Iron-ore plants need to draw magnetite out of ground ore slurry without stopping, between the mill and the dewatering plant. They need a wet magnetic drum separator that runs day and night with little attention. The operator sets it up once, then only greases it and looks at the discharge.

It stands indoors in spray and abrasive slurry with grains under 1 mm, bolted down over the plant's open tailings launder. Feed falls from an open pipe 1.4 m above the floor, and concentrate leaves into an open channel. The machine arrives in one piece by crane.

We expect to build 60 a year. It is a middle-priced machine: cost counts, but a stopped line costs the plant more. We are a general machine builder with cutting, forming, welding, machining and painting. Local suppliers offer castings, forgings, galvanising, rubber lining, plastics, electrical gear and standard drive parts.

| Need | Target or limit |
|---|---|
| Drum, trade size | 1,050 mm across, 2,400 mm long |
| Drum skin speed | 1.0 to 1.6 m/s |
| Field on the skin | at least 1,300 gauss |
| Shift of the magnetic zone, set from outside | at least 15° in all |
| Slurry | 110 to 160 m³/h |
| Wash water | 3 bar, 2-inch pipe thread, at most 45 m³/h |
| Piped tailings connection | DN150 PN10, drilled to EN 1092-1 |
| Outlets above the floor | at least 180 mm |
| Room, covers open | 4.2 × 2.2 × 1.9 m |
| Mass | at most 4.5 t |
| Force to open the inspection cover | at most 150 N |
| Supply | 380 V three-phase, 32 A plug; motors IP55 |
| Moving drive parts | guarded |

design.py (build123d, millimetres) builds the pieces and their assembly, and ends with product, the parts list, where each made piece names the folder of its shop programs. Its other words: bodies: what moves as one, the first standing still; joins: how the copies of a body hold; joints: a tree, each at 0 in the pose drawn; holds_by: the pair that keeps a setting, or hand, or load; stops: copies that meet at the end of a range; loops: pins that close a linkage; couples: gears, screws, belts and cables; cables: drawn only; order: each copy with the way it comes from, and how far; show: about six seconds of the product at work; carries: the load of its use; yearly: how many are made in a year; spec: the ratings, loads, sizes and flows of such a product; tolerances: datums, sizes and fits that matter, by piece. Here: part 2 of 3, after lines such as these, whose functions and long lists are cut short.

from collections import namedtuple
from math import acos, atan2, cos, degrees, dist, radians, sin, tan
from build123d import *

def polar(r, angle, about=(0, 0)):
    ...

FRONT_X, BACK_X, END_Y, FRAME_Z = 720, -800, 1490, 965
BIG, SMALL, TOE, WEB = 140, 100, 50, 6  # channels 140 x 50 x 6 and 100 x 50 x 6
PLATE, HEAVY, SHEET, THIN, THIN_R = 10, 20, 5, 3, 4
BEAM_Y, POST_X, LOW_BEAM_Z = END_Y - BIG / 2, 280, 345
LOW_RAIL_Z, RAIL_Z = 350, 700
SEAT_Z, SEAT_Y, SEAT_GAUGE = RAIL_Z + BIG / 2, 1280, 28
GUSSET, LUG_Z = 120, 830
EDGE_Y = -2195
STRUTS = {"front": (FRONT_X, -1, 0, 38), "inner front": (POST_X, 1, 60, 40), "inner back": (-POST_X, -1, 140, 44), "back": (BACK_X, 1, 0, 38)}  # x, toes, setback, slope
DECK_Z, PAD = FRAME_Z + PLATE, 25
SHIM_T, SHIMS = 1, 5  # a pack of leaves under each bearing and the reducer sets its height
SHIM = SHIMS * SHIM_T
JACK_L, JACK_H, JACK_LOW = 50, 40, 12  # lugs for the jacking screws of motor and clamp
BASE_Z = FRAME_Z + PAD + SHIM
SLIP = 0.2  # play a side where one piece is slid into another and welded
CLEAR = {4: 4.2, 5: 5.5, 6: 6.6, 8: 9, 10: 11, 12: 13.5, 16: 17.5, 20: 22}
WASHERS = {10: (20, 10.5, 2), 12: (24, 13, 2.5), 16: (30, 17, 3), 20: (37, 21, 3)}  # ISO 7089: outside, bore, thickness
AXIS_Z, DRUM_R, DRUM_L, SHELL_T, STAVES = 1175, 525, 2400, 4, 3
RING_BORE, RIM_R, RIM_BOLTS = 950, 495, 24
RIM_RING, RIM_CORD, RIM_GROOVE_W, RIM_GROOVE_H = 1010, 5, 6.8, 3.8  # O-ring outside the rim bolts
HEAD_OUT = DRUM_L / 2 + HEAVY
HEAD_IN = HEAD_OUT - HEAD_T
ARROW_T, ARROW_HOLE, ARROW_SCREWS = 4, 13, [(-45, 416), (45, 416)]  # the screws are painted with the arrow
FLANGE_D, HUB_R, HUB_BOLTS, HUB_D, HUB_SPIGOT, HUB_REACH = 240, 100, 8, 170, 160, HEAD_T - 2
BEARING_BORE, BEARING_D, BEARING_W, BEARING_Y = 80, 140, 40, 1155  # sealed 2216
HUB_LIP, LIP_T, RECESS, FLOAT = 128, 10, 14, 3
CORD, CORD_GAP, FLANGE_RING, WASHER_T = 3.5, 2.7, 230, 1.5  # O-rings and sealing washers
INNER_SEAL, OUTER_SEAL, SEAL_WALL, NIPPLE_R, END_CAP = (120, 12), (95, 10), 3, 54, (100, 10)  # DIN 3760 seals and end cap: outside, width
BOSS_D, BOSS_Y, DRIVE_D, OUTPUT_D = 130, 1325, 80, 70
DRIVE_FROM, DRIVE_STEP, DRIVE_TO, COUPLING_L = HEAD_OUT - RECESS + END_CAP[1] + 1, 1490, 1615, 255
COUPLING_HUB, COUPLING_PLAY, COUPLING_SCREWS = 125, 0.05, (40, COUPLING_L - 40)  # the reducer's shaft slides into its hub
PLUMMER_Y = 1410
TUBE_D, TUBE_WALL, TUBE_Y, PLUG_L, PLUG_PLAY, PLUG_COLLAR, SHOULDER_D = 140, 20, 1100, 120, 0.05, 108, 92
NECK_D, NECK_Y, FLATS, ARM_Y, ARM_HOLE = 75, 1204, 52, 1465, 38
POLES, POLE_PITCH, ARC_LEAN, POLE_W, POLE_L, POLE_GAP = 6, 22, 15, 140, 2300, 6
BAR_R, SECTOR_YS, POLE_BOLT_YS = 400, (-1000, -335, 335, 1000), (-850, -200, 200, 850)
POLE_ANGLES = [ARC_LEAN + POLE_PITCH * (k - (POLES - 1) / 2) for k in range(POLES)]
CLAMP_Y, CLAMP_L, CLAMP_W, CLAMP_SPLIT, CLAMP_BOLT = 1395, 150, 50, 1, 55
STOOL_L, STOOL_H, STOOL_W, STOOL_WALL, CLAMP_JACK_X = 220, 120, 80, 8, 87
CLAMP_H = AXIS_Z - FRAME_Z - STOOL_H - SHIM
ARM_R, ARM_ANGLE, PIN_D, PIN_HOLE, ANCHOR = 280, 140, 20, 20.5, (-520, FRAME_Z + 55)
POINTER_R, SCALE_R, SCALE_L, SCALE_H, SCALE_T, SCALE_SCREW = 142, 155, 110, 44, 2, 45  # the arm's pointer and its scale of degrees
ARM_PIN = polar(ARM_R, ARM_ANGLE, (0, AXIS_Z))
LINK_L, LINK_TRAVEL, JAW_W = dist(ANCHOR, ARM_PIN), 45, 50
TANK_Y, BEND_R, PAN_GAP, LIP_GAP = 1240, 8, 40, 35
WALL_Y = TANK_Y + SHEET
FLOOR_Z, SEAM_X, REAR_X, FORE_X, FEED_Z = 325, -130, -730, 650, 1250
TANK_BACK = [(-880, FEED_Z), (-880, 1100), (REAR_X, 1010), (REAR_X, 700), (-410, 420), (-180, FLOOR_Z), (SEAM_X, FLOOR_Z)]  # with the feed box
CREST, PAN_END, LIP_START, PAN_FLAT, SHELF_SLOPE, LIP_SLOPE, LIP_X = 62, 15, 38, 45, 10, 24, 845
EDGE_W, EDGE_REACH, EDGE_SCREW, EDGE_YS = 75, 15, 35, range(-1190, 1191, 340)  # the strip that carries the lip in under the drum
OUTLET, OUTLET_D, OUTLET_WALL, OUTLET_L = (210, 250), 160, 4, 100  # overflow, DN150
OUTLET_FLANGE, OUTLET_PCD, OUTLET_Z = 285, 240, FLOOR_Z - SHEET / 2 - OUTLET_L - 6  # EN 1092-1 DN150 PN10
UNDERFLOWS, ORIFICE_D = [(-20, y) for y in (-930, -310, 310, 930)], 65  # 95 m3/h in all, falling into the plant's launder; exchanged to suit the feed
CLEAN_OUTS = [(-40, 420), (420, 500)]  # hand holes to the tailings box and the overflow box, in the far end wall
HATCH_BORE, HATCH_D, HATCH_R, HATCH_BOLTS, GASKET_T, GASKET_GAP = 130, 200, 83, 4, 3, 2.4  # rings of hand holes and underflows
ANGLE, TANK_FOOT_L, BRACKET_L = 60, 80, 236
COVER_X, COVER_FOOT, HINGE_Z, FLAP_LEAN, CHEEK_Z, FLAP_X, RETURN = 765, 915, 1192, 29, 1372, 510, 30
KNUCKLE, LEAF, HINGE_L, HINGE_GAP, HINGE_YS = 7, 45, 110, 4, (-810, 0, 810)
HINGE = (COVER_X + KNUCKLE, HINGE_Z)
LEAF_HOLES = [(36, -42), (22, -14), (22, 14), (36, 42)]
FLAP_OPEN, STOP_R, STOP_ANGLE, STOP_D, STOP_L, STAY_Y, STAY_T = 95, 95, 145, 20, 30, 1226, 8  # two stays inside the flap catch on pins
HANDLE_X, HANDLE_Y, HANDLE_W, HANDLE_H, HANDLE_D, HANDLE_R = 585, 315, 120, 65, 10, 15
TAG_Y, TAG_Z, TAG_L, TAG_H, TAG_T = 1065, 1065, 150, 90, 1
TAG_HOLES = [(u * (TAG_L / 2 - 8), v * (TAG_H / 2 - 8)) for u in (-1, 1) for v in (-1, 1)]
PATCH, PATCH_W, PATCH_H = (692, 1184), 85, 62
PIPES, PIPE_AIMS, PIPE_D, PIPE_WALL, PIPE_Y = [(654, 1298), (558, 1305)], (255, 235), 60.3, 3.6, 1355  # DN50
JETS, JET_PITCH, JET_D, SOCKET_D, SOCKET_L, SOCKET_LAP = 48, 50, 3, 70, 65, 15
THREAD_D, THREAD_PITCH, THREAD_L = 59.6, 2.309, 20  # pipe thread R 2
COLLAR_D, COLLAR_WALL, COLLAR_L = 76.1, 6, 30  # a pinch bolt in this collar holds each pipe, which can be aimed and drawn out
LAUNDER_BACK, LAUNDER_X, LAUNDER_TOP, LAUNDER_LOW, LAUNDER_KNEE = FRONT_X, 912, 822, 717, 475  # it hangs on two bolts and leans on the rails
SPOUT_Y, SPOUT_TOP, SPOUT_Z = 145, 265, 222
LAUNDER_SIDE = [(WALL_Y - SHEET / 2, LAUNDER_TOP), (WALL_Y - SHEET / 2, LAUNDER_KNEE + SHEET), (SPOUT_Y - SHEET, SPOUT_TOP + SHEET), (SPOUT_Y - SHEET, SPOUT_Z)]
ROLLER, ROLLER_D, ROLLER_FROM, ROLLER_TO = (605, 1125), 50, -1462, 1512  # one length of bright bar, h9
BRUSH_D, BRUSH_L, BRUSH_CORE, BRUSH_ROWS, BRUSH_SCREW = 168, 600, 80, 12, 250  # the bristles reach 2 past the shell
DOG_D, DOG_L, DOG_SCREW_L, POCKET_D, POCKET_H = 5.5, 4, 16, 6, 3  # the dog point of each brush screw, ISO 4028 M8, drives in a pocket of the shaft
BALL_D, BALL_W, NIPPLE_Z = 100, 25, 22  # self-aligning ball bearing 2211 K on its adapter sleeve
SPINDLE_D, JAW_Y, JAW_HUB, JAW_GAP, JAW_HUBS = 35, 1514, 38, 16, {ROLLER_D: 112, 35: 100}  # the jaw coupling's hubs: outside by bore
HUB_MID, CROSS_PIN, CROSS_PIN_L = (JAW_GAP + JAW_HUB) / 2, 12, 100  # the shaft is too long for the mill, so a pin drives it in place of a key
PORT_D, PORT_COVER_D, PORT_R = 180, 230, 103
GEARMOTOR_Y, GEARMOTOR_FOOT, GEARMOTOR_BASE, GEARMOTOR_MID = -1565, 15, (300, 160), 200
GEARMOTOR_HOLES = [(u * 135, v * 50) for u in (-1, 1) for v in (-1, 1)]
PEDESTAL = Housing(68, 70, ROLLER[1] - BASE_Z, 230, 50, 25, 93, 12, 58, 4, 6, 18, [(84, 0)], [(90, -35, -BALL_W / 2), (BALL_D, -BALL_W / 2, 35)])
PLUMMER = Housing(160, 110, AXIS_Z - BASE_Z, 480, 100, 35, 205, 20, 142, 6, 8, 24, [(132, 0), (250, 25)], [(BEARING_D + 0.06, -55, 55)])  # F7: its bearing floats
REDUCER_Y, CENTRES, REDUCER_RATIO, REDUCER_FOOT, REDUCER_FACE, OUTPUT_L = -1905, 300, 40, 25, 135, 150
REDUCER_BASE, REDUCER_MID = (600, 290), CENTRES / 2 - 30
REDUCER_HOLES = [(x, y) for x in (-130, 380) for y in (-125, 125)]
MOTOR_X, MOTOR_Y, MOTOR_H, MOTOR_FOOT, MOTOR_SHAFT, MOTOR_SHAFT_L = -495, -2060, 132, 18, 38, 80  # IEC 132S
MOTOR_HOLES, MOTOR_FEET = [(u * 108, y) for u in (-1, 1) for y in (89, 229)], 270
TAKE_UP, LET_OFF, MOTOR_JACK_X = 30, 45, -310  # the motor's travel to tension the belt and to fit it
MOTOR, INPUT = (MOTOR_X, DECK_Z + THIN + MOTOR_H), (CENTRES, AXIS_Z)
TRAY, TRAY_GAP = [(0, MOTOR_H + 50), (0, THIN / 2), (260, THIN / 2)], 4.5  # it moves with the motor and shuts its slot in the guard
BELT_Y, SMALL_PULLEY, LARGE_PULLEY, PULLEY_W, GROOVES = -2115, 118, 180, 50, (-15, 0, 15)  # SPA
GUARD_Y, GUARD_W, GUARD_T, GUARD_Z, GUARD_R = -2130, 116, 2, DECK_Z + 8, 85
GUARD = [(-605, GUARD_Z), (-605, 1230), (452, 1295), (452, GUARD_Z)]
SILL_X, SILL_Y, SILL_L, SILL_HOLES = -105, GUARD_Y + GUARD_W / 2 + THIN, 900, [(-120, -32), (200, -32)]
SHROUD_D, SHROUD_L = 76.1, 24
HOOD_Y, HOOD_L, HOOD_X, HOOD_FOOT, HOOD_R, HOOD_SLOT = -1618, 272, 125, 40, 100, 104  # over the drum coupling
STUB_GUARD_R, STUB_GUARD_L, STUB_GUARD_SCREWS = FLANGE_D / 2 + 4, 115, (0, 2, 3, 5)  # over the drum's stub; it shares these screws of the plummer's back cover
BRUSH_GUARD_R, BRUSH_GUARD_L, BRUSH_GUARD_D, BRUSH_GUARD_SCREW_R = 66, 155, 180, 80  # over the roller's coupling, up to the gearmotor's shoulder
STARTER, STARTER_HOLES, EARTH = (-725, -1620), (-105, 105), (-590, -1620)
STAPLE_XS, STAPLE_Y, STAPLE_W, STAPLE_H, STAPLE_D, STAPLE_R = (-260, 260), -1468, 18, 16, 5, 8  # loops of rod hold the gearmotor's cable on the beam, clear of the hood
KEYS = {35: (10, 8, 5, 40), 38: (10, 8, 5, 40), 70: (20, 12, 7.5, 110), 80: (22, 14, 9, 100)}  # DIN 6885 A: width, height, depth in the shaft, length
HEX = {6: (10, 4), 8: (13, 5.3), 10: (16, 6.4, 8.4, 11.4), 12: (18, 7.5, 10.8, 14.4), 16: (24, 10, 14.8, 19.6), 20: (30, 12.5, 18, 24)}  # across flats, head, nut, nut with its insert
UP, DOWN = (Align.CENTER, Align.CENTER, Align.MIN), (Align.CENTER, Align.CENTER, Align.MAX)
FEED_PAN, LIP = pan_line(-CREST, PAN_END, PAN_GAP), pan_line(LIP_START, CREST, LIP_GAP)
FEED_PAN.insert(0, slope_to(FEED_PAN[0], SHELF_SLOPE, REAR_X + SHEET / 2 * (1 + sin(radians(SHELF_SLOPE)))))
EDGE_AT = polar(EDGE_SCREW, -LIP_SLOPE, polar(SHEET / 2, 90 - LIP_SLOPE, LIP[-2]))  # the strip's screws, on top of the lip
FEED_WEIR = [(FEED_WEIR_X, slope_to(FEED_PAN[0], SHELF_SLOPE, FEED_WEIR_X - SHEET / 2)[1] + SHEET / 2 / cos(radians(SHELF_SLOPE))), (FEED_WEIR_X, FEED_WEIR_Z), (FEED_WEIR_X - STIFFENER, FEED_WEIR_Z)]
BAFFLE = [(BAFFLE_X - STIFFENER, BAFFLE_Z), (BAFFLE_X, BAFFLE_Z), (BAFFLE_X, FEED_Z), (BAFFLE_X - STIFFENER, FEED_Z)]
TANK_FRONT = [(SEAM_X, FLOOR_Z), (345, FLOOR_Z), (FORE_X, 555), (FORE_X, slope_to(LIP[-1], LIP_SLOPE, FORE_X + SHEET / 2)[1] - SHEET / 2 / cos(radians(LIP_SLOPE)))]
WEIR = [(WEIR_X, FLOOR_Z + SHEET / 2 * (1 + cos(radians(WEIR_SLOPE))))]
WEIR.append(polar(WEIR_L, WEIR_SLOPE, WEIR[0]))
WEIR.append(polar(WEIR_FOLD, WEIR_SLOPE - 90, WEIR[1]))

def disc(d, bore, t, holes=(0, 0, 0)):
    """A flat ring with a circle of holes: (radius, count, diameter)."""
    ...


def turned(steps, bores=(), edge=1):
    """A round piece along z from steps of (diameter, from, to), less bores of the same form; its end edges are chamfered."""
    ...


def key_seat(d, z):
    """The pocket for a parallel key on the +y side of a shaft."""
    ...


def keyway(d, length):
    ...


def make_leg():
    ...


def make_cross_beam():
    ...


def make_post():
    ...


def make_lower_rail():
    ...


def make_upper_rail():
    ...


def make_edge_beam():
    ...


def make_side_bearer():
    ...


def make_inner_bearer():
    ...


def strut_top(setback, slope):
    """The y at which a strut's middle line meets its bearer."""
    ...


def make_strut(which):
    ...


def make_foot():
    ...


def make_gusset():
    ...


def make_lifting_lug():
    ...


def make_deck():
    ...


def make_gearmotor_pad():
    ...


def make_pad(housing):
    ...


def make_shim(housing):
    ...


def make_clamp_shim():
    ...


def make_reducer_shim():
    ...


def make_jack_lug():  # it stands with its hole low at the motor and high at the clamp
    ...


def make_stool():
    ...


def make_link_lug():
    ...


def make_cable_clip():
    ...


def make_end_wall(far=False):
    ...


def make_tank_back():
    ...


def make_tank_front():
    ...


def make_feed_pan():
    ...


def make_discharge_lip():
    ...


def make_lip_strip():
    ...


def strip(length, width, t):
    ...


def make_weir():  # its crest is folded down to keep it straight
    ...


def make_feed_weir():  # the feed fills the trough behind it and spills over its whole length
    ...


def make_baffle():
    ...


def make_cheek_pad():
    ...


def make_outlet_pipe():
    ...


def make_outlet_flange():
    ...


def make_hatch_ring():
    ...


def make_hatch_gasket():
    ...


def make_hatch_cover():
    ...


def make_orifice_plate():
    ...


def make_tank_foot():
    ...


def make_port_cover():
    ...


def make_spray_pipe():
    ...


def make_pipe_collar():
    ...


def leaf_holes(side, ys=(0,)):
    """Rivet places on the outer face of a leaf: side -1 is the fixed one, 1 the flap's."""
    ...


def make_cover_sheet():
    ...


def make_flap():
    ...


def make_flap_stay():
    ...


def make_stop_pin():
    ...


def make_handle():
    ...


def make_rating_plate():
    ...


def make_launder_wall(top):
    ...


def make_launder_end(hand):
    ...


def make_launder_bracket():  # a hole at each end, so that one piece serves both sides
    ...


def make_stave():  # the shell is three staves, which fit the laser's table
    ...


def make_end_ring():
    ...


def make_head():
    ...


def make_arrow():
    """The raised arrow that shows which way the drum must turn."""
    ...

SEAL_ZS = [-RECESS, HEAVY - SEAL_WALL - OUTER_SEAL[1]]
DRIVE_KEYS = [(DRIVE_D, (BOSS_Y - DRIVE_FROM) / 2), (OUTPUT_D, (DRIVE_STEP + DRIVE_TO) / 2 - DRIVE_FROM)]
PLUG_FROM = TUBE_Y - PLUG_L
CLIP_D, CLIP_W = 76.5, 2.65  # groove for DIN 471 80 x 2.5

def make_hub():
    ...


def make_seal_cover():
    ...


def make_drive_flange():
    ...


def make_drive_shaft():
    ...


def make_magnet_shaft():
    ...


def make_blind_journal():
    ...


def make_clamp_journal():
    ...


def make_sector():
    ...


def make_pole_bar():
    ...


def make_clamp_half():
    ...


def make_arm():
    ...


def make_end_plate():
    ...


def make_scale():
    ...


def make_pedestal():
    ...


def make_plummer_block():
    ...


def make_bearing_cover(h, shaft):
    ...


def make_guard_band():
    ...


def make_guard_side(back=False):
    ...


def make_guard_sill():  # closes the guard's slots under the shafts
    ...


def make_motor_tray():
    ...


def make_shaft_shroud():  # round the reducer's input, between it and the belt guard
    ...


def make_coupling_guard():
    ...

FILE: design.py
def make_hood_end():  # it drops over the shaft
    with BuildPart() as end:
        with BuildSketch() as outline:
            with Locations((0, HOOD_X)):
                Rectangle(2 * HOOD_X, AXIS_Z - DECK_Z + HOOD_X - 2 * THIN, align=(Align.CENTER, Align.MAX))
            fillet(outline.vertices().group_by(Axis.Y)[-1], HOOD_R + THIN / 2)
            Circle(HOOD_SLOT / 2, mode=Mode.SUBTRACT)
            Rectangle(HOOD_SLOT, AXIS_Z, align=(Align.CENTER, Align.MAX), mode=Mode.SUBTRACT)
        extrude(amount=THIN)
    return end.part


def make_hood_sill():  # closes that slot under the reducer's shaft
    return strip(HOOD_SLOT + 30, AXIS_Z - DECK_Z - OUTPUT_D / 2 - SHIM - 5, SHEET)

def half_ring(d, bore, t, holes=(0, 0, 0), gap=1):
    """The +x half of a flat ring or tube, cut back from the middle by a gap."""
    with BuildPart() as half:
        add(disc(d, bore, t, holes))
        split(bisect_by=Plane.YZ.offset(gap), keep=Keep.TOP)
    return half.part


def make_stub_guard():
    return half_ring(2 * (STUB_GUARD_R + GUARD_T), 2 * STUB_GUARD_R, STUB_GUARD_L)


def make_stub_guard_flange():  # its gap leaves the back cover's top and bottom screws free
    return half_ring(2 * PLUMMER.r - 4, 2 * STUB_GUARD_R, THIN, (PLUMMER.screw_r, PLUMMER.screws, CLEAR[PLUMMER.screw]), 20)


def make_brush_guard():
    return half_ring(2 * (BRUSH_GUARD_R + GUARD_T), 2 * BRUSH_GUARD_R, BRUSH_GUARD_L)


def make_brush_guard_flange():
    return half_ring(BRUSH_GUARD_D, 2 * BRUSH_GUARD_R, SHEET, (BRUSH_GUARD_SCREW_R, 4, CLEAR[5]))


def make_brush_guard_plate():  # the outer cover of the drive end's pedestal, with a rim that carries the guard
    with BuildPart() as plate:
        add(disc(BRUSH_GUARD_D, ROLLER_D + 3, SHEET, (PEDESTAL.screw_r, PEDESTAL.screws, CLEAR[PEDESTAL.screw])))
        with PolarLocations(BRUSH_GUARD_SCREW_R, 4, 45):
            Hole(5 / 2)
    return plate.part


# Bought units
def make_reducer():
    drop, half = AXIS_Z - DECK_Z - SHIM, 95
    with BuildSketch() as case:
        with BuildLine():
            FilletPolyline((-190, -drop), (-190, 215), (CENTRES + 115, 112), (CENTRES + 115, -drop), radius=[165, 110])
            Line((CENTRES + 115, -drop), (-190, -drop))
        make_face()
    with BuildPart() as reducer:
        extrude(case.sketch, half, both=True)
        with BuildSketch(Plane.XY.offset(half), Plane.XY.offset(-half)):
            offset(case.sketch, -14)
        extrude(amount=12, both=True, mode=Mode.SUBTRACT)
        with BuildSketch(Plane.XZ.offset(-20)):  # split flange
            with Locations((CENTRES / 2 - 42, 0)):
                RectangleRounded(680, 2 * half + 50, 35)
        extrude(amount=40)
        with Locations((REDUCER_MID, -drop)):
            Box(REDUCER_BASE[0], REDUCER_FOOT, REDUCER_BASE[1], align=(Align.CENTER, Align.MIN, Align.CENTER))
        for x, r in ((0, 85), (175, 62), (CENTRES, 55)):  # bearing bosses, their covers and ribs
            with Locations((x, 0)):
                Cylinder(r, 2 * REDUCER_FACE - 16)
                Cylinder(r - 24, 2 * REDUCER_FACE)
                with PolarLocations(r - 12, 6):
                    Cylinder(7, 2 * REDUCER_FACE - 4)
                Box(14, drop, 2 * half + 30, align=(Align.CENTER, Align.MAX, Align.CENTER))
                Box(14, 160 - x / 6, 2 * half, align=(Align.CENTER, Align.MIN, Align.CENTER))
        with Locations(*[Pos(x, 0, s * (half + 12)) * Rot(90, 0, 0) for x in (-190, -115, 100, 380) for s in (-1, 1)]):
            Cylinder(11, 76)
        with Locations(Pos(150, 148) * Rot(0, 0, -9.7)):  # inspection cover and breather
            Box(250, 16, 140)
            with Locations(Rot(-90, 0, 0)):
                Cylinder(12, 26, align=UP)
                with GridLocations(105, 110, 3, 2):
                    Cylinder(8, 16, align=UP)
        with Locations((CENTRES + 100, 55)):  # lifting ear
            Cylinder(42, 20)
            with Locations((18, 6)):
                Cylinder(13, 20, mode=Mode.SUBTRACT)
        with Locations(*[Pos(x, REDUCER_FOOT - drop, y) * Rot(-90, 0, 0) for x, y in REDUCER_HOLES]):
            Hole(CLEAR[16] / 2, REDUCER_FOOT)
        with Locations((0, 0, -REDUCER_FACE)):
            Cylinder(OUTPUT_D / 2 + 0.1, 60, align=UP, mode=Mode.SUBTRACT)
        with Locations((CENTRES, 0, REDUCER_FACE)):
            Hole(MOTOR_SHAFT / 2 + 0.1, 60)
    return reducer.part

def make_unit_shaft(d, length, key_at):
    """The shaft of a motor or reducer, from the unit's face."""
    with BuildPart() as shaft:
        add(turned([(d + 0.02, -59, length)]))
        add(key_seat(d, key_at), mode=Mode.SUBTRACT)
    return shaft.part


def make_motor():
    with BuildPart() as motor:
        add(turned([(256, -395, -275), (226, -275, -45), (240, -45, -18), (110, -18, 0)], [(MOTOR_SHAFT + 0.2, -60, 0)], 0))
        fillet(motor.edges().filter_by(GeomType.CIRCLE).sort_by(Axis.Z)[0], 30)
        with Locations((0, 0, -160)):
            with PolarLocations(118, 28):
                Box(22, 4, 230)
        with Locations(*[(x, -MOTOR_H, -159) for x in (40 - MOTOR_FEET / 2, MOTOR_FEET / 2 - 40)]):
            Box(80, MOTOR_FOOT, 190, align=(Align.CENTER, Align.MIN, Align.CENTER))
        with Locations((0, -MOTOR_H, -159)):
            Box(150, 50, 190, align=(Align.CENTER, Align.MIN, Align.CENTER))
        with Locations((-140, 20, -150)):
            Box(80, 110, 110)
            with Locations(Pos(-20, -55) * Rot(90, 0, 0)):
                Cylinder(15, 20, align=UP)  # cable gland
        with Locations(*[Pos(x, MOTOR_FOOT - MOTOR_H, -y) * Rot(-90, 0, 0) for x, y in MOTOR_HOLES]):
            Hole(12 / 2, MOTOR_FOOT)
    return motor.part

def make_gearmotor():
    drop = ROLLER[1] - DECK_Z - HEAVY
    with BuildPart() as unit:
        with BuildSketch(Plane.XZ):
            with BuildLine():
                Polyline((66, 505), (0, 505), (0, 0), (48, 0), (48, 58), (64, 60), (82, 82), (88, 125), (103, 125), (103, 145), (97, 145), (97, 168), (103, 168),
                         (103, 188), (78, 195), (74, 232), (100, 232), (100, 255), (72, 255), (72, 388), (88, 388), (88, 478))
                RadiusArc((88, 478), (66, 505), -28)
            make_face()
        revolve(axis=Axis.Z)
        with Locations((0, 0, 325)):  # cooling fins
            with PolarLocations(76, 28):
                Box(16, 3, 126)
        with Locations((0, 0, 157)):  # ring bolts
            with PolarLocations(91, 6):
                Cylinder(8, 84)
        with BuildSketch(Plane.XY.offset(505)):  # fan grille
            with Locations(*[p for p in GridLocations(13, 13, 9, 9).local_locations if p.position.length < 56]):
                Rectangle(9, 9)
        extrude(amount=-8, mode=Mode.SUBTRACT)
        with Locations((0, 0, 405)):  # screws of the fan cover
            with PolarLocations(88, 4, 45):
                Cylinder(5, 7, rotation=(0, 90, 0))
        with Locations(Rot(0, 0, 35) * Pos(84, 0, 102)):  # type plate
            Box(6, 46, 30)
        with BuildSketch(Plane.YZ.offset(55)):  # terminal box and its lid
            with Locations((-12, 330)):
                RectangleRounded(104, 104, 10)
        extrude(amount=42)
        with BuildSketch(Plane.YZ.offset(97)):
            with Locations((-12, 330)):
                RectangleRounded(88, 88, 14)
        extrude(amount=16, taper=12)
        with Locations(Plane.YZ.offset(97).location * Pos(-12, 330)):  # the lid's screws
            with GridLocations(88, 88, 2, 2):
                Cylinder(4, 6)
        with Locations(Pos(80, -60, 330) * Rot(90, 0, 0)):  # cable gland
            Cylinder(11, 16, align=UP)
        with Locations(Pos(0, 116, 178) * Rot(0, 90, 0)):  # lifting eye
            Torus(15, 5)
        with Locations(Pos(0, 85, 110) * Rot(-90, 0, 0)):  # oil filler
            Cylinder(12, 22, align=UP)
        with Locations((0, -drop, GEARMOTOR_MID)):
            Box(GEARMOTOR_BASE[0], GEARMOTOR_FOOT, GEARMOTOR_BASE[1], align=(Align.CENTER, Align.MIN, Align.CENTER))
        with BuildSketch(Plane.YZ):  # cast foot
            Polygon((-drop, 122), (-55, 122), (-55, 170), (-drop, 240), align=None)
        extrude(amount=108, both=True)
        with Locations(*[Pos(x, GEARMOTOR_FOOT - drop, GEARMOTOR_MID + y) * Rot(-90, 0, 0) for x, y in GEARMOTOR_HOLES]):
            Hole(CLEAR[12] / 2, GEARMOTOR_FOOT)
        Cylinder(SPINDLE_D / 2 + 0.1, 60, align=UP, mode=Mode.SUBTRACT)
    return unit.part


def make_brush():
    with BuildPart() as brush:
        with BuildSketch():
            with PolarLocations(BRUSH_D / 4, BRUSH_ROWS, 180 / BRUSH_ROWS):  # each row of bristles as one strip
                Rectangle(BRUSH_D / 2, 5)
            Circle(BRUSH_CORE / 2)
            Circle(ROLLER_D / 2 + 0.1, mode=Mode.SUBTRACT)
        extrude(amount=BRUSH_L / 2, both=True)
        with Locations(*[Pos(0, 0, z) * Rot(0, 90, 0) for z in (-BRUSH_SCREW, BRUSH_SCREW)]):
            Cylinder(8 / 2, BRUSH_CORE, align=UP, mode=Mode.SUBTRACT)
    return brush.part


def jaws(count, start):
    with BuildSketch() as teeth:
        with PolarLocations(43, count, start):
            Rectangle(16, 20)
    return teeth.sketch


def make_jaw_hub(bore):
    """Half of the roller's coupling, about the middle of its spider; its jaws point to -z."""
    with BuildPart() as hub:
        add(turned([(JAW_HUBS[bore], JAW_GAP / 2, JAW_GAP / 2 + JAW_HUB)], [(bore + 0.04, JAW_GAP / 2, JAW_GAP / 2 + JAW_HUB)]))
        with BuildSketch(Plane.XY.offset(JAW_GAP / 2)):
            add(jaws(3, 30 if bore == ROLLER_D else 90))
            Circle(49, mode=Mode.INTERSECT)
        extrude(amount=1 - JAW_GAP)
        with Locations(Pos(0, 0, HUB_MID) * Rot(0, 90, 0)):
            if bore == ROLLER_D:
                Hole(CROSS_PIN / 2)
            else:
                Cylinder(10 / 2, JAW_HUBS[bore], align=UP, mode=Mode.SUBTRACT)
        if bore == SPINDLE_D:
            with Locations(Rot(0, 0, 90)):
                add(keyway(bore, JAW_GAP + JAW_HUB), mode=Mode.SUBTRACT)
    return hub.part


def make_spider():
    with BuildPart() as spider:
        with BuildSketch():
            Circle(49)
            Circle(30, mode=Mode.SUBTRACT)
            add(jaws(6, 30), mode=Mode.SUBTRACT)
        extrude(amount=JAW_GAP / 2, both=True)
    return spider.part


def make_grease_cup():
    return turned([(14, -12, 0), (22, 0, 10), (46, 10, 34)])


def make_drum_coupling(length=COUPLING_L):  # both hubs and their pins as one piece
    with BuildPart() as coupling:
        add(turned([(COUPLING_HUB, 0, length), (220, length / 2 - 42, length / 2 - 2), (220, length / 2 + 2, length / 2 + 42)],
                   [(OUTPUT_D, 0, length / 2), (OUTPUT_D + COUPLING_PLAY, length / 2, length)]))
        with Locations((0, 0, length / 2)):
            with PolarLocations(86, 8):
                Cylinder(12, 104)
        add(keyway(OUTPUT_D, length), mode=Mode.SUBTRACT)
        with Locations(*[Pos(0, 0, z) * Rot(90, 0, 0) for z in COUPLING_SCREWS]):
            Cylinder(10 / 2, COUPLING_HUB, align=UP, mode=Mode.SUBTRACT)
    return coupling.part


def vee(r, z, low):
    """The section of an SPA groove at datum radius r, down to low under it."""
    return [(r + h, z + s * (5.5 + h * tan(radians(19)))) for h, s in ((2.75, 1), (-low, 1), (-low, -1), (2.75, -1))]


def make_pulley(d):
    with BuildPart() as pulley:
        with BuildSketch(Plane.XZ):
            with Locations((MOTOR_SHAFT / 2, 0)):
                Rectangle((d - MOTOR_SHAFT) / 2 + 2.75, PULLEY_W, align=(Align.MIN, Align.CENTER))
            for z in GROOVES:
                Polygon(*vee(d / 2, z, 11), align=None, mode=Mode.SUBTRACT)
        revolve(axis=Axis.Z)
        add(keyway(MOTOR_SHAFT, PULLEY_W), mode=Mode.SUBTRACT)
    return pulley.part


def make_belt():
    span, r, big = dist(MOTOR, INPUT), SMALL_PULLEY / 2, LARGE_PULLEY / 2
    a = degrees(acos((r - big) / span))
    with BuildPart() as belt:
        with BuildLine():
            ThreePointArc((-r, 0), polar(r, 160), polar(r, a))
            Line(polar(r, a), polar(big, a, (span, 0)))
            ThreePointArc(polar(big, a, (span, 0)), (span + big, 0), polar(big, -a, (span, 0)))
            Line(polar(big, -a, (span, 0)), polar(r, -a))
            ThreePointArc(polar(r, -a), polar(r, -160), (-r, 0))
        with BuildSketch(Plane.XZ.rotated((0, 0, 180))):
            for z in GROOVES:
                Polygon(*vee(r, z, 7), align=None)
            with Locations((r + 2.75, 0)):
                Rectangle(2.5, PULLEY_W - 6, align=(Align.MIN, Align.CENTER))
        sweep()
    return belt.part


def make_pole():
    with BuildPart() as pole:
        with BuildSketch(Plane.YZ):
            Rectangle(POLE_W, DRUM_R, align=(Align.CENTER, Align.MIN))
            with Locations((0, -BAR_R - HEAVY)):
                Circle(DRUM_R - SHELL_T - POLE_GAP, mode=Mode.INTERSECT)
        extrude(amount=POLE_L / 2, both=True)
        with Locations(*[(y, 0) for y in POLE_BOLT_YS]):
            Cylinder(12 / 2, 26, align=UP, mode=Mode.SUBTRACT)
    return pole.part


def make_link(rod):
    """Half of the turnbuckle, along x from its jaw's pin."""
    with BuildPart() as link:
        with Locations((20, 0)):
            Box(90, 44, JAW_W)
        with Locations((0, 0)):
            Box(96, 44, HEAVY + 2, mode=Mode.SUBTRACT)
        Hole(PIN_D / 2 + 0.2)
        with BuildSketch(Plane.YZ.offset(65)):
            if rod:
                Circle(12)
            else:
                RegularPolygon(22, 6)
                Circle(12.1, mode=Mode.SUBTRACT)
        extrude(amount=LINK_L - 130 - LINK_TRAVEL)
    return link.part


def make_circlip():
    with BuildPart() as clip:
        add(disc(91, CLIP_D, 2.5))
        Box(91, 10, 2.5, align=(Align.MIN, Align.CENTER, Align.MIN), mode=Mode.SUBTRACT)
    return clip.part


def make_bearing_ring(outer):  # the rollers are drawn as a band on the inner ring
    race = [(105, 0, BEARING_W), (118, 8, BEARING_W - 8)]
    if outer:
        return turned([(BEARING_D, 0, BEARING_W)], [(d + 0.2, a - 0.1, b + 0.1) for d, a, b in race], 0)
    return turned(race, [(BEARING_BORE, 0, BEARING_W)], 0)


def make_ball_ring(outer):  # the balls are drawn as a band on the inner ring, and sleeve and nut as part of it
    race = [(74, -BALL_W / 2, BALL_W / 2), (84, 5 - BALL_W / 2, BALL_W / 2 - 5)]
    if outer:
        return turned([(BALL_D, -BALL_W / 2, BALL_W / 2)], [(d + 0.2, a - 0.1, b + 0.1) for d, a, b in race], 0)
    return turned([*race, (55, -15, 30), (75, 14, 26)], [(ROLLER_D, -15, 30)], 0)


def make_o_ring(bore, cord):
    with BuildPart() as ring:
        Torus((bore + cord) / 2, cord / 2)
    return ring.part


def make_leaf(side):
    with BuildPart() as leaf:
        with Locations((-KNUCKLE, 0, 0)):
            Box(THIN, LEAF, HINGE_L, align=(Align.MIN, Align.MIN if side > 0 else Align.MAX, Align.CENTER))
        Cylinder(KNUCKLE, HINGE_L)
        if side > 0:  # middle knuckle
            with Locations((0, 0, -38), (0, 0, 38)):
                Cylinder(KNUCKLE + 1, 36.5, mode=Mode.SUBTRACT)
            Hole(3.1)
        else:  # outer knuckles and pin
            Cylinder(KNUCKLE + 1, 40, mode=Mode.SUBTRACT)
            Cylinder(3, HINGE_L)
        with Locations(*[Pos(0, side * v, z) * Rot(0, 90, 0) for v, z in LEAF_HOLES]):
            Hole(CLEAR[4] / 2)
    return leaf.part


INLET = Pos(-60, 0, 55) * Rot(0, -90, 0)


def make_starter():
    with BuildPart() as starter:
        Box(120, 170, 200, align=UP)
        fillet(starter.edges().filter_by(Axis.Z), 10)
        Box(60, 240, 4, align=UP)
        with Locations(*[Pos(-60, y, z) * Rot(0, -90, 0) for y in (-40, 40) for z in (120, 165)]):
            Cylinder(14, 12, align=UP)  # start and stop buttons
        with Locations((0, 0, 200)):
            Cylinder(20, 18, align=UP)  # emergency stop
        with Locations(INLET):
            Hole(32 / 2, 16)
        with Locations(Pos(-25, -85, 60) * Rot(90, 0, 0), Pos(60, 55, 40) * Rot(0, 90, 0)):
            Cylinder(13, 20, align=UP)  # cable glands
        with Locations(Pos(60, 0, 20) * Rot(0, 90, 0)):
            Cylinder(5, 10, align=UP)  # earth terminal
        with Locations(*[(0, y, 4) for y in STARTER_HOLES]):
            Hole(CLEAR[8] / 2)
    return starter.part


def make_earth_lug():
    with BuildPart() as lug:
        with BuildSketch():
            Circle(8)
            Rectangle(22, 6, align=(Align.MAX, Align.CENTER))
            Circle(8.4 / 2, mode=Mode.SUBTRACT)
        extrude(amount=1)
        with Locations((-22, 0, 0)):
            Box(9, 6, 6, align=(Align.MIN, Align.CENTER, Align.MIN))
    return lug.part


def make_key(d):
    w, h, _, length = KEYS[d]
    with BuildPart() as key:
        with BuildSketch():
            SlotOverall(length, w)
        extrude(amount=h)
    return key.part


def make_bolt(d, length):
    with BuildPart() as bolt:
        with BuildSketch():
            RegularPolygon(HEX[d][0] / 2, 6, major_radius=False)
        extrude(amount=HEX[d][1])
        Cylinder(d / 2, length, align=DOWN)
    return bolt.part


def make_nut(d):
    with BuildPart() as nut:
        with BuildSketch():
            RegularPolygon(HEX[d][0] / 2, 6, major_radius=False)
        extrude(amount=HEX[d][2])
        Cylinder(HEX[d][0] / 2 - 1, HEX[d][3], align=UP)
        Hole(d / 2)
    return nut.part


def make_screw(d, length, head_d, head_h, socket):
    with BuildPart() as screw:
        Cylinder(d / 2, length, align=DOWN)
        if head_h:
            Cylinder(head_d / 2, head_h, align=UP)
        with BuildSketch(Plane.XY.offset(head_h)):
            RegularPolygon(socket / 2, 6, major_radius=False)
        extrude(amount=-d / 2, mode=Mode.SUBTRACT)
    return screw.part


def make_brush_screw():
    with BuildPart() as screw:
        add(make_screw(8, DOG_SCREW_L - DOG_L, 0, 0, 4))
        with Locations((0, 0, -DOG_SCREW_L)):
            Cylinder(DOG_D / 2, DOG_L, align=UP)
    return screw.part


def make_rivet(grip):
    with BuildPart() as rivet:
        Cylinder(2, grip, align=DOWN)
        with Locations(Pos(), Pos(0, 0, -grip) * Rot(180, 0, 0)):
            Cone(3.5, 1.5, 2.4, align=UP)
    return rivet.part


def across(y, point=(0, AXIS_Z)):
    """A cross-section of the machine at y: x across, y up, z toward the drive end."""
    return Pos(point[0], y, point[1]) * Rot(90, 0, 0)


def member(start, along, toes):
    return Plane(start, Vector(toes).cross(Vector(along)), along).location


def strut_place(x, toes, setback, slope):
    return member((x, strut_top(setback, slope), FRAME_Z - SMALL), (0, cos(radians(slope)), -sin(radians(slope))), (toes, 0, 0))


if __name__ == "__main__":
    flip, about, key_up = Rot(180, 0, 0), Rot(0, 180, 0), Rot(0, 0, 90)
    sides, posts = [(FRONT_X, -1), (BACK_X, 1)], [(POST_X, 1), (-POST_X, -1)]  # (x of the channel's back, the way its toes point)
    corners, post_corners = ([(x, s, e) for x, s in row for e in (-1, 1)] for row in (sides, posts))
    axis, roller, hinge = across(0), across(0, ROLLER), across(0, HINGE)
    near, far = ends = [axis, axis * about]  # z points outward at each end
    roller_ends = [roller, roller * about]
    out = lambda z: Pos(0, 0, z)
    key_on = lambda d, z: Plane((0, d / 2 - KEYS[d][2], z), (0, 0, 1), (0, 1, 0)).location
    rim, hub_circle = PolarLocations(RIM_R, RIM_BOLTS, 180 / RIM_BOLTS).locations, PolarLocations(HUB_R, HUB_BOLTS, 180 / HUB_BOLTS).locations
    poles = [axis * Rot(0, 0, a) * Plane((0, -BAR_R, 0), (0, 0, 1), (0, -1, 0)).location for a in POLE_ANGLES]
    arm_end = far * Rot(0, 0, -ARM_ANGLE)
    link = across(ARM_Y, ANCHOR) * Rot(0, 0, degrees(atan2(ARM_PIN[1] - ANCHOR[1], ARM_PIN[0] - ANCHOR[0])))
    seats = [Pos(x + s * SEAT_GAUGE, e * SEAT_Y, SEAT_Z) for x, s, e in corners]
    hangers = [place * out(WEB - BIG) for place in seats[:2]]
    tag = Pos(COVER_X, TAG_Y, TAG_Z) * Plane.YZ.location
    gearmotor_base = Pos(ROLLER[0], GEARMOTOR_Y - GEARMOTOR_MID, DECK_Z)
    gearmotor_holes = [gearmotor_base * Pos(p) for p in GEARMOTOR_HOLES]
    reducer_holes = [Pos(x, REDUCER_Y + y, DECK_Z) for x, y in REDUCER_HOLES]
    motor_holes = [Pos(MOTOR_X + x, MOTOR_Y + y, DECK_Z) for x, y in MOTOR_HOLES]
    output, input_face = across(REDUCER_Y + REDUCER_FACE) * about, across(REDUCER_Y - REDUCER_FACE, INPUT)
    output_key, input_key, motor_key, spindle_key = OUTPUT_L - 62, REDUCER_Y - REDUCER_FACE - BELT_Y, MOTOR_Y - BELT_Y, 25
    spindle = across(GEARMOTOR_Y, ROLLER) * about
    launder_mid = (LAUNDER_BACK + LAUNDER_X) / 2
    hatches = [across(WALL_Y, p) * about for p in CLEAN_OUTS] + [Pos(*p, FLOOR_Z - SHEET / 2) * flip for p in UNDERFLOWS]  # z points out of the tank
    lip_edge = Pos(EDGE_AT[0], 0, EDGE_AT[1]) * Rot(0, LIP_SLOPE, 0)
    pack = [out(k * SHIM_T) for k in range(SHIMS)]
    plummer, pedestals = near * out(PLUMMER_Y), [end * out(BEAM_Y) for end in roller_ends]
    faces = lambda h: [flip * out(h.width / 2), out(h.width / 2)]  # a housing's inner and outer face
    stub_face, brush_face = plummer * faces(PLUMMER)[0] * out(SHEET), pedestals[0] * faces(PEDESTAL)[1] * out(SHEET)  # the covers that carry the two guards
    halves = [Rot(0, 0, a) for a in (0, 180)]
    cover_screws = lambda h: [face * out(SHEET) * p for face in faces(h) for p in PolarLocations(h.screw_r, h.screws, 180 / h.screws).locations]
    plummer_bolts = [Pos(s * PLUMMER.bolt_x, -PLUMMER_Y, BASE_Z + PLUMMER.foot) for s in (-1, 1)]
    pedestal_bolts = [Pos(ROLLER[0] + s * PEDESTAL.bolt_x, e * BEAM_Y, BASE_Z + PEDESTAL.foot) for e in (-1, 1) for s in (-1, 1)]
    motor_jacks = [Pos(MOTOR_JACK_X, MOTOR_Y + y, DECK_Z + JACK_LOW) * Plane.YZ.location for _, y in MOTOR_HOLES[:2]]
    clamp_jacks = [Pos(0, CLAMP_Y, FRAME_Z + STOOL_H + JACK_H - JACK_LOW) * Rot(0, 0, a) * Plane.YZ.offset(CLAMP_JACK_X).location * Rot(0, 0, 180) for a in (180, 0)]
    scale_face = across(CLAMP_Y + STOOL_W / 2, (0, AXIS_Z - SCALE_R)) * about
    jaw = roller * out(JAW_Y)
    link_pins = [across(ARM_Y + JAW_W / 2, p) for p in (ANCHOR, ARM_PIN)]

    leg, foot, lug, gusset, beam, post = make_leg(), make_foot(), make_lifting_lug(), make_gusset(), make_cross_beam(), make_post()
    stave, sector, bar, pole, rivet, tag_rivet = make_stave(), make_sector(), make_pole_bar(), make_pole(), make_rivet(2 * THIN), make_rivet(THIN + TAG_T)
    m12x40, m12x80, m12_nut, m16_nut, washer = make_bolt(12, 40), make_bolt(12, 80), make_nut(12), make_nut(16), disc(22, 13.7, WASHER_T)
    m5x10, m8x16, brush, pedestal, nipple = make_screw(5, 10, 8.5, 5, 4), make_bolt(8, 16), make_brush(), make_pedestal(), turned([(6, -6, 0), (9, 0, 4), (6.5, 4, 12)], edge=0.5)
    assembly = Compound(children=[
        *[member((x + s * TOE / 2, e * BEAM_Y, 0), (0, 0, 1), (s, 0, 0)) * foot for x, s, e in corners],  # Foot
        *[member((x, e * BEAM_Y, PLATE), (0, 0, 1), (s, 0, 0)) * leg for x, s, e in corners],  # Leg
        *[member((BACK_X + TOE, e * BEAM_Y, z), (1, 0, 0), (0, 0, -1)) * beam for z in (FRAME_Z, LOW_BEAM_Z) for e in (-1, 1)],  # Cross beam
        *[member((x, e * BEAM_Y, LOW_BEAM_Z), (0, 0, 1), (s, 0, 0)) * post for x, s, e in post_corners],  # Post
        *[member((x, BIG - END_Y, LOW_RAIL_Z), (0, 1, 0), (s, 0, 0)) * make_lower_rail() for x, s in sides],  # Lower rail

        *[member((x, BIG - END_Y, RAIL_Z), (0, 1, 0), (s, 0, 0)) * make_upper_rail() for x, s in sides],  # Upper rail
        *[across(e * (END_Y - PLATE / 2), (x + s * TOE, FRAME_Z - TOE)) * Rot(0, 90 - 90 * s, 0) * gusset for x, s, e in corners],  # Gusset
        *[across(e * (END_Y - BIG + PLATE / 2), (x + s * TOE, FRAME_Z - TOE)) * Rot(0, 90 - 90 * s, 0) * gusset for x, s, e in post_corners],  # Gusset
        *[across(e * BEAM_Y, (x, LUG_Z)) * Rot(0, 90 + 90 * s, 0) * lug for x, s, e in corners],  # Lifting lug
        *[member((x, EDGE_Y, FRAME_Z - SMALL / 2), (0, 1, 0), (s, 0, 0)) * make_side_bearer() for x, s in sides],  # Side bearer
        *[member((x, EDGE_Y + TOE, FRAME_Z - SMALL / 2), (0, 1, 0), (s, 0, 0)) * make_inner_bearer() for x, s in posts],  # Inner bearer
        member((BACK_X, EDGE_Y, FRAME_Z - SMALL / 2), (1, 0, 0), (0, 1, 0)) * make_edge_beam(),  # Edge beam-1
        strut_place(*STRUTS["front"]) * make_strut("front"),  # Front strut-1

        strut_place(*STRUTS["back"]) * make_strut("back"),  # Back strut-1
        strut_place(*STRUTS["inner front"]) * make_strut("inner front"),  # Inner front strut-1
        strut_place(*STRUTS["inner back"]) * make_strut("inner back"),  # Inner back strut-1
        Pos(0, -END_Y, FRAME_Z) * make_deck(),  # Deck-1
        gearmotor_base * make_gearmotor_pad(),  # Gearmotor pad-1
        *[Pos(ROLLER[0], e * BEAM_Y, FRAME_Z) * make_pad(PEDESTAL) for e in (-1, 1)],  # Pedestal pad
        Pos(0, -PLUMMER_Y, FRAME_Z) * make_pad(PLUMMER),  # Plummer pad-1
        member((0, CLAMP_Y, FRAME_Z + STOOL_H / 2), (1, 0, 0), (0, 0, 1)) * make_stool(),  # Stool-1
        *[Pos(ROLLER[0], e * BEAM_Y, FRAME_Z + PAD) * leaf * make_shim(PEDESTAL) for e in (-1, 1) for leaf in pack],  # Pedestal shim
        *[Pos(0, -PLUMMER_Y, FRAME_Z + PAD) * leaf * make_shim(PLUMMER) for leaf in pack],  # Plummer shim
        *[Pos(0, CLAMP_Y, FRAME_Z + STOOL_H) * leaf * make_clamp_shim() for leaf in pack],  # Clamp shim
        *[Pos(REDUCER_MID, REDUCER_Y + y, DECK_Z) * leaf * make_reducer_shim() for _, y in REDUCER_HOLES[:2] for leaf in pack],  # Reducer shim
        *[place * Pos(0, JACK_H / 2 - JACK_LOW) * make_jack_lug() for place in motor_jacks + clamp_jacks],  # Jack lug
        *[place * out(MOTOR_X + MOTOR_FEET / 2 - MOTOR_JACK_X + 100) * make_bolt(12, 100) for place in motor_jacks],  # Motor jack
        *[place * out(CLAMP_L / 2 - CLAMP_JACK_X + 45) * make_bolt(12, 45) for place in clamp_jacks],  # Clamp jack
        scale_face * make_scale(),  # Scale-1
        *[scale_face * Pos(x, 0, SCALE_T) * m5x10 for x in (-SCALE_SCREW, SCALE_SCREW)],  # Scale screw
        across(ARM_Y, ANCHOR) * make_link_lug(),  # Link lug-1
        *[Pos(x, STAPLE_Y, FRAME_Z) * Rot(0, 0, 90) * make_cable_clip() for x in STAPLE_XS],  # Cable clip

        across(-TANK_Y) * make_end_wall(),  # Drive end wall-1
        across(WALL_Y) * make_end_wall(far=True),  # Far end wall-1
        across(0, TANK_BACK[0]) * make_tank_back(),  # Tank back-1
        across(0, TANK_FRONT[0]) * make_tank_front(),  # Tank front-1
        across(0, FEED_PAN[0]) * make_feed_pan(),  # Feed pan-1
        across(0, EDGE_AT) * make_discharge_lip(),  # Discharge lip-1
        lip_edge * make_lip_strip(),  # Lip strip-1
        *[lip_edge * Pos(0, y, THIN) * m5x10 for y in EDGE_YS],  # Lip screw
        across(0, WEIR[0]) * make_weir(),  # Weir-1
        across(0, FEED_WEIR[0]) * make_feed_weir(),  # Feed weir-1
        across(0, BAFFLE[0]) * make_baffle(),  # Baffle-1
        Pos(*OUTLET, FLOOR_Z - (SHEET + OUTLET_L) / 2) * make_outlet_pipe(),  # Outlet pipe-1
        Pos(*OUTLET, OUTLET_Z) * make_outlet_flange(),  # Outlet flange-1
        *[place * make_hatch_ring() for place in hatches],  # Hatch ring
        *[place * out(PLATE - (GASKET_T - GASKET_GAP) / 2) * make_hatch_gasket() for place in hatches],  # Hatch gasket
        *[place * out(PLATE + GASKET_GAP) * make_hatch_cover() for place in hatches[:2]],  # Hatch cover
        *[place * out(PLATE + GASKET_GAP) * make_orifice_plate() for place in hatches[2:]],  # Orifice plate
        *[place * out(PLATE + GASKET_GAP + SHEET) * p * m8x16 for place in hatches for p in PolarLocations(HATCH_R, HATCH_BOLTS, 180 / HATCH_BOLTS).locations],  # Hatch bolt
        *[member((x + s * SEAT_GAUGE, e * WALL_Y, SEAT_Z), (e, 0, 0), (0, 0, 1)) * make_tank_foot() for x, s, e in corners],  # Tank foot
        across(-WALL_Y, PATCH) * Pos(0, -PATCH_H / 2) * make_cheek_pad(),  # Cheek pad-1
        *[across(0, p) * Rot(0, 0, aim) * make_spray_pipe() for p, aim in zip(PIPES, PIPE_AIMS)],  # Spray pipe
        *[across(SOCKET_LAP - PIPE_Y, p) * turned([(SOCKET_D, 0, SOCKET_L)], [(PIPE_D + 2 * SLIP, 0, SOCKET_LAP), (56.7, SOCKET_LAP, SOCKET_L)]) for p in PIPES],  # Pipe socket
        *[across(PIPE_Y - SOCKET_LAP, p) * about * turned([(SOCKET_D, 0, 45)], [(THREAD_D, 0, THREAD_L), (52, THREAD_L, 35)]) for p in PIPES],  # Pipe cap
        *[across(WALL_Y + COLLAR_L / 2, p) * make_pipe_collar() for p in PIPES],  # Pipe collar
        *[Pos(x, WALL_Y + COLLAR_L / 2, z + PIPE_D / 2 + 16 - 0.04) * m8x16 for x, z in PIPES],  # Pinch bolt
        *[across(e * (TANK_Y - STOP_L / 2), polar(STOP_R, STOP_ANGLE, HINGE)) * make_stop_pin() for e in (-1, 1)],  # Stop pin
        hinge * make_cover_sheet(),  # Cover sheet-1
        *[place * out(WEB) * make_bolt(12, 30) for place in seats],  # Tank bolt
        *[place * out(-WEB) * flip * m12_nut for place in seats],  # M12 nut
        across(WALL_Y + SHEET, ROLLER) * make_port_cover(),  # Port cover-1
        *[roller_ends[1] * out(WALL_Y + SHEET) * p * m5x10 for p in PolarLocations(PORT_R, 4, 45).locations],  # Port screw
        tag * make_rating_plate(),  # Rating plate-1
        *[tag * Pos(u, v, TAG_T) * tag_rivet for u, v in TAG_HOLES],  # Plate rivet
        hinge * make_flap(),  # Flap-1
        *[hinge * out(z) * make_flap_stay() for z in (STAY_Y, -STAY_Y)],  # Flap stay
        *[Pos(HANDLE_X, y, CHEEK_Z + THIN) * Rot(0, 0, 90) * make_handle() for y in (-HANDLE_Y, HANDLE_Y)],  # Handle
        *[hinge * out(y) * make_leaf(-1) for y in HINGE_YS],  # Fixed leaf
        *[hinge * out(y) * Rot(0, 0, FLAP_LEAN) * make_leaf(1) for y in HINGE_YS],  # Flap leaf
        *[hinge * place * rivet for side in (-1, 1) for place in leaf_holes(side, HINGE_YS)],  # Hinge rivet

        Pos(LAUNDER_X - SHEET, 0, SPOUT_Z) * Plane.YZ.location * make_launder_wall(LAUNDER_TOP),  # Launder front-1
        Pos(LAUNDER_BACK, 0, SPOUT_Z) * Plane.YZ.location * make_launder_wall(LAUNDER_LOW),  # Launder back-1
        Pos(launder_mid, -LAUNDER_SIDE[0][0], LAUNDER_TOP) * Plane.YZ.location * about * make_launder_end(-1),  # Launder drive end-1
        Pos(launder_mid, LAUNDER_SIDE[0][0], LAUNDER_TOP) * Plane.YZ.location * make_launder_end(1),  # Launder far end-1
        *[member((FRONT_X - 2 * SEAT_GAUGE + BRACKET_L / 2, e * WALL_Y, SEAT_Z - BIG), (-e, 0, 0), (0, 0, -1)) * make_launder_bracket() for e in (-1, 1)],  # Launder bracket
        *[place * out(-2 * WEB) * flip * make_bolt(12, 30) for place in hangers],  # Tank bolt
        *[place * m12_nut for place in hangers],  # M12 nut

        axis * make_magnet_shaft(),  # Magnet shaft-1
        near * out(PLUG_FROM) * make_blind_journal(),  # Blind journal-1
        arm_end * out(PLUG_FROM) * make_clamp_journal(),  # Clamp journal-1
        *[across(y) * Rot(0, 0, ARC_LEAN) * sector for y in SECTOR_YS],  # Sector
        *[place * bar for place in poles],  # Pole bar
        *[place * out(HEAVY) * pole for place in poles[::2]],  # North pole
        *[place * out(HEAVY) * pole for place in poles[1::2]],  # South pole
        *[place * Pos(y, 0) * flip * m12x40 for place in poles for y in POLE_BOLT_YS],  # Pole bolt
        *[end * out(BEARING_Y) * make_bearing_ring(False) for end in ends],  # Bearing inner ring
        *[end * out(BEARING_Y) * make_bearing_ring(True) for end in ends],  # Bearing outer ring
        far * out(BEARING_Y + BEARING_W) * make_circlip(),  # Circlip-1
        across(ARM_Y) * Rot(0, 0, ARM_ANGLE) * make_arm(),  # Arm-1
        far * out(ARM_Y + HEAVY / 2) * make_end_plate(),  # End plate-1
        far * out(ARM_Y + HEAVY / 2 + PLATE) * make_bolt(16, 35),  # Arm bolt-1
        *[across(CLAMP_Y) * Rot(0, 0, a) * make_clamp_half() for a in (180, 0)],  # Clamp half
        *[Pos(x, CLAMP_Y, AXIS_Z + CLAMP_H) * make_bolt(16, 220) for x in (-CLAMP_BOLT, CLAMP_BOLT)],  # Clamp bolt
        *[Pos(x, CLAMP_Y, FRAME_Z + STOOL_H - STOOL_WALL) * flip * disc(*WASHERS[16]) for x in (-CLAMP_BOLT, CLAMP_BOLT)],  # M16 washer
        *[Pos(x, CLAMP_Y, FRAME_Z + STOOL_H - STOOL_WALL - WASHERS[16][2]) * flip * m16_nut for x in (-CLAMP_BOLT, CLAMP_BOLT)],  # M16 nut
        link * make_link(False),  # Turnbuckle body-1
        link * Pos(LINK_L, 0) * about * make_link(True),  # Turnbuckle rod-1
        *[place * flip * make_bolt(PIN_D, 80) for place in link_pins],  # Link pin
        *[place * out(JAW_W) * make_nut(PIN_D) for place in link_pins],  # M20 nut

        *[axis * Rot(0, 0, 360 / STAVES * k) * stave for k in range(STAVES)],  # Shell stave
        *[end * out(DRUM_L / 2 - HEAVY) * make_end_ring() for end in ends],  # End ring
        *[end * out(DRUM_L / 2 + RIM_GROOVE_H / 2) * make_o_ring(RIM_RING, RIM_CORD) for end in ends],  # Rim O-ring
        *[end * out(HEAD_IN) * make_head() for end in ends],  # Head
        *[end * out(HEAD_OUT) * p * washer for end in ends for p in rim],  # Head washer
        *[end * out(HEAD_OUT + WASHER_T) * p * m12x40 for end in ends for p in rim],  # Head bolt
        *[near * out(z) * make_arrow() for z in (HEAD_OUT, -HEAD_OUT - ARROW_T)],  # Arrow
        *[end * Pos(x, y, HEAD_OUT + ARROW_T) * make_screw(5, 12, 8.5, 5, 4) for end in ends for x, y in ARROW_SCREWS],  # Arrow screw
        *[end * out(HEAD_IN) * make_hub() for end in ends],  # Hub
        *[end * out(HEAD_OUT + CORD_GAP / 2) * make_o_ring(FLANGE_RING, CORD) for end in ends],  # Flange O-ring
        *[end * out(HEAD_OUT + HEAVY) * p * washer for end in ends for p in hub_circle],  # Hub washer
        *[end * out(HEAD_OUT + HEAVY + WASHER_T) * p * m12x80 for end in ends for p in hub_circle],  # Hub bolt
        far * out(HEAD_OUT) * make_seal_cover(),  # Seal cover-1
        far * out(HEAD_OUT + SEAL_ZS[0]) * disc(INNER_SEAL[0] + 0.3, NECK_D, INNER_SEAL[1]),  # Inner seal-1
        far * out(HEAD_OUT + SEAL_ZS[1]) * disc(OUTER_SEAL[0] + 0.3, NECK_D, OUTER_SEAL[1]),  # Shaft seal-1
        far * Pos(0, NIPPLE_R, HEAD_OUT + HEAVY) * nipple,  # Grease nipple-1
        near * out(HEAD_OUT) * key_up * make_drive_flange(),  # Drive flange-1

        near * out(DRIVE_FROM) * make_drive_shaft(),  # Drive shaft-1
        near * out(HEAD_OUT - RECESS) * disc(END_CAP[0] + 0.3, 0, END_CAP[1]),  # End cap-1
        near * key_on(DRIVE_D, DRIVE_FROM + DRIVE_KEYS[0][1]) * make_key(DRIVE_D),  # Flange key-1
        near * key_on(OUTPUT_D, DRIVE_FROM + DRIVE_KEYS[1][1]) * make_key(OUTPUT_D),  # Large key-1
        plummer * make_plummer_block(),  # Plummer block-1
        plummer * out(-BEARING_W / 2) * make_bearing_ring(False),  # Bearing inner ring-3
        plummer * out(-BEARING_W / 2) * make_bearing_ring(True),  # Bearing outer ring-3
        plummer * out(BEARING_W / 2) * make_circlip(),  # Circlip-2

        plummer * faces(PLUMMER)[0] * make_bearing_cover(PLUMMER, SHOULDER_D),  # Plummer back cover-1
        plummer * faces(PLUMMER)[1] * make_bearing_cover(PLUMMER, BEARING_BORE),  # Plummer front cover-1
        *[plummer * place * out(THIN * (k in STUB_GUARD_SCREWS)) * make_bolt(8, 20) for k, place in enumerate(cover_screws(PLUMMER))],  # Plummer screw
        *[stub_face * half * make_stub_guard_flange() for half in halves],  # Stub guard flange
        *[stub_face * half * out(THIN) * make_stub_guard() for half in halves],  # Stub guard
        Pos(0, -PLUMMER_Y, AXIS_Z + PLUMMER.r) * make_grease_cup(),  # Grease cup-1
        *[place * disc(*WASHERS[20]) for place in plummer_bolts],  # M20 washer
        *[place * out(WASHERS[20][2]) * make_bolt(20, 60) for place in plummer_bolts],  # Plummer bolt
        near * out(DRIVE_STEP) * key_up * make_drum_coupling(),  # Drum coupling-1

        across(REDUCER_Y) * make_reducer(),  # Reducer-1
        output * make_unit_shaft(OUTPUT_D, OUTPUT_L, output_key),  # Reducer output-1
        output * key_on(OUTPUT_D, output_key) * make_key(OUTPUT_D),  # Large key-2
        input_face * make_unit_shaft(MOTOR_SHAFT, input_key + PULLEY_W / 2, input_key),  # Reducer input-1
        input_face * key_on(MOTOR_SHAFT, input_key) * make_key(MOTOR_SHAFT),  # Small key-1
        *[place * out(SHIM + REDUCER_FOOT) * make_bolt(16, 70) for place in reducer_holes],  # Reducer bolt
        *[place * out(-PLATE) * flip * disc(*WASHERS[16]) for place in reducer_holes],  # M16 washer
        *[place * out(-PLATE - WASHERS[16][2]) * flip * m16_nut for place in reducer_holes],  # M16 nut
        across(MOTOR_Y, MOTOR) * make_motor(),  # Motor-1
        Pos(MOTOR_X, MOTOR_Y - TRAY_GAP, DECK_Z) * Plane.YZ.location * make_motor_tray(),  # Motor tray-1
        across(MOTOR_Y, MOTOR) * make_unit_shaft(MOTOR_SHAFT, MOTOR_SHAFT_L, motor_key),  # Motor shaft-1
        across(MOTOR_Y, MOTOR) * key_on(MOTOR_SHAFT, motor_key) * make_key(MOTOR_SHAFT),  # Small key-2
        *[place * out(-PLATE - WASHERS[10][2]) * flip * make_bolt(10, 50) for place in motor_holes],  # Motor bolt
        *[place * out(-PLATE) * flip * disc(*WASHERS[10]) for place in motor_holes],  # Motor washer
        *[place * out(THIN + MOTOR_FOOT) * make_nut(10) for place in motor_holes],  # M10 nut
        across(BELT_Y, MOTOR) * key_up * make_pulley(SMALL_PULLEY),  # Motor pulley-1
        across(BELT_Y, INPUT) * key_up * make_pulley(LARGE_PULLEY),  # Reducer pulley-1
        across(BELT_Y, MOTOR) * Rot(0, 0, degrees(atan2(INPUT[1] - MOTOR[1], INPUT[0] - MOTOR[0]))) * make_belt(),  # Belt-1
        across(GUARD_Y, GUARD[0]) * make_guard_band(),  # Guard band-1
        across(GUARD_Y - GUARD_W / 2 + GUARD_T, GUARD[0]) * make_guard_side(),  # Guard face-1
        across(GUARD_Y + GUARD_W / 2, GUARD[0]) * make_guard_side(back=True),  # Guard back-1
        Pos(SILL_X, SILL_Y, DECK_Z) * Plane.YZ.location * make_guard_sill(),  # Guard sill-1
        across(SILL_Y + (THIN + SHROUD_L) / 2, INPUT) * make_shaft_shroud(),  # Shaft shroud-1
        across(HOOD_Y, (0, DECK_Z)) * make_coupling_guard(),  # Coupling guard-1
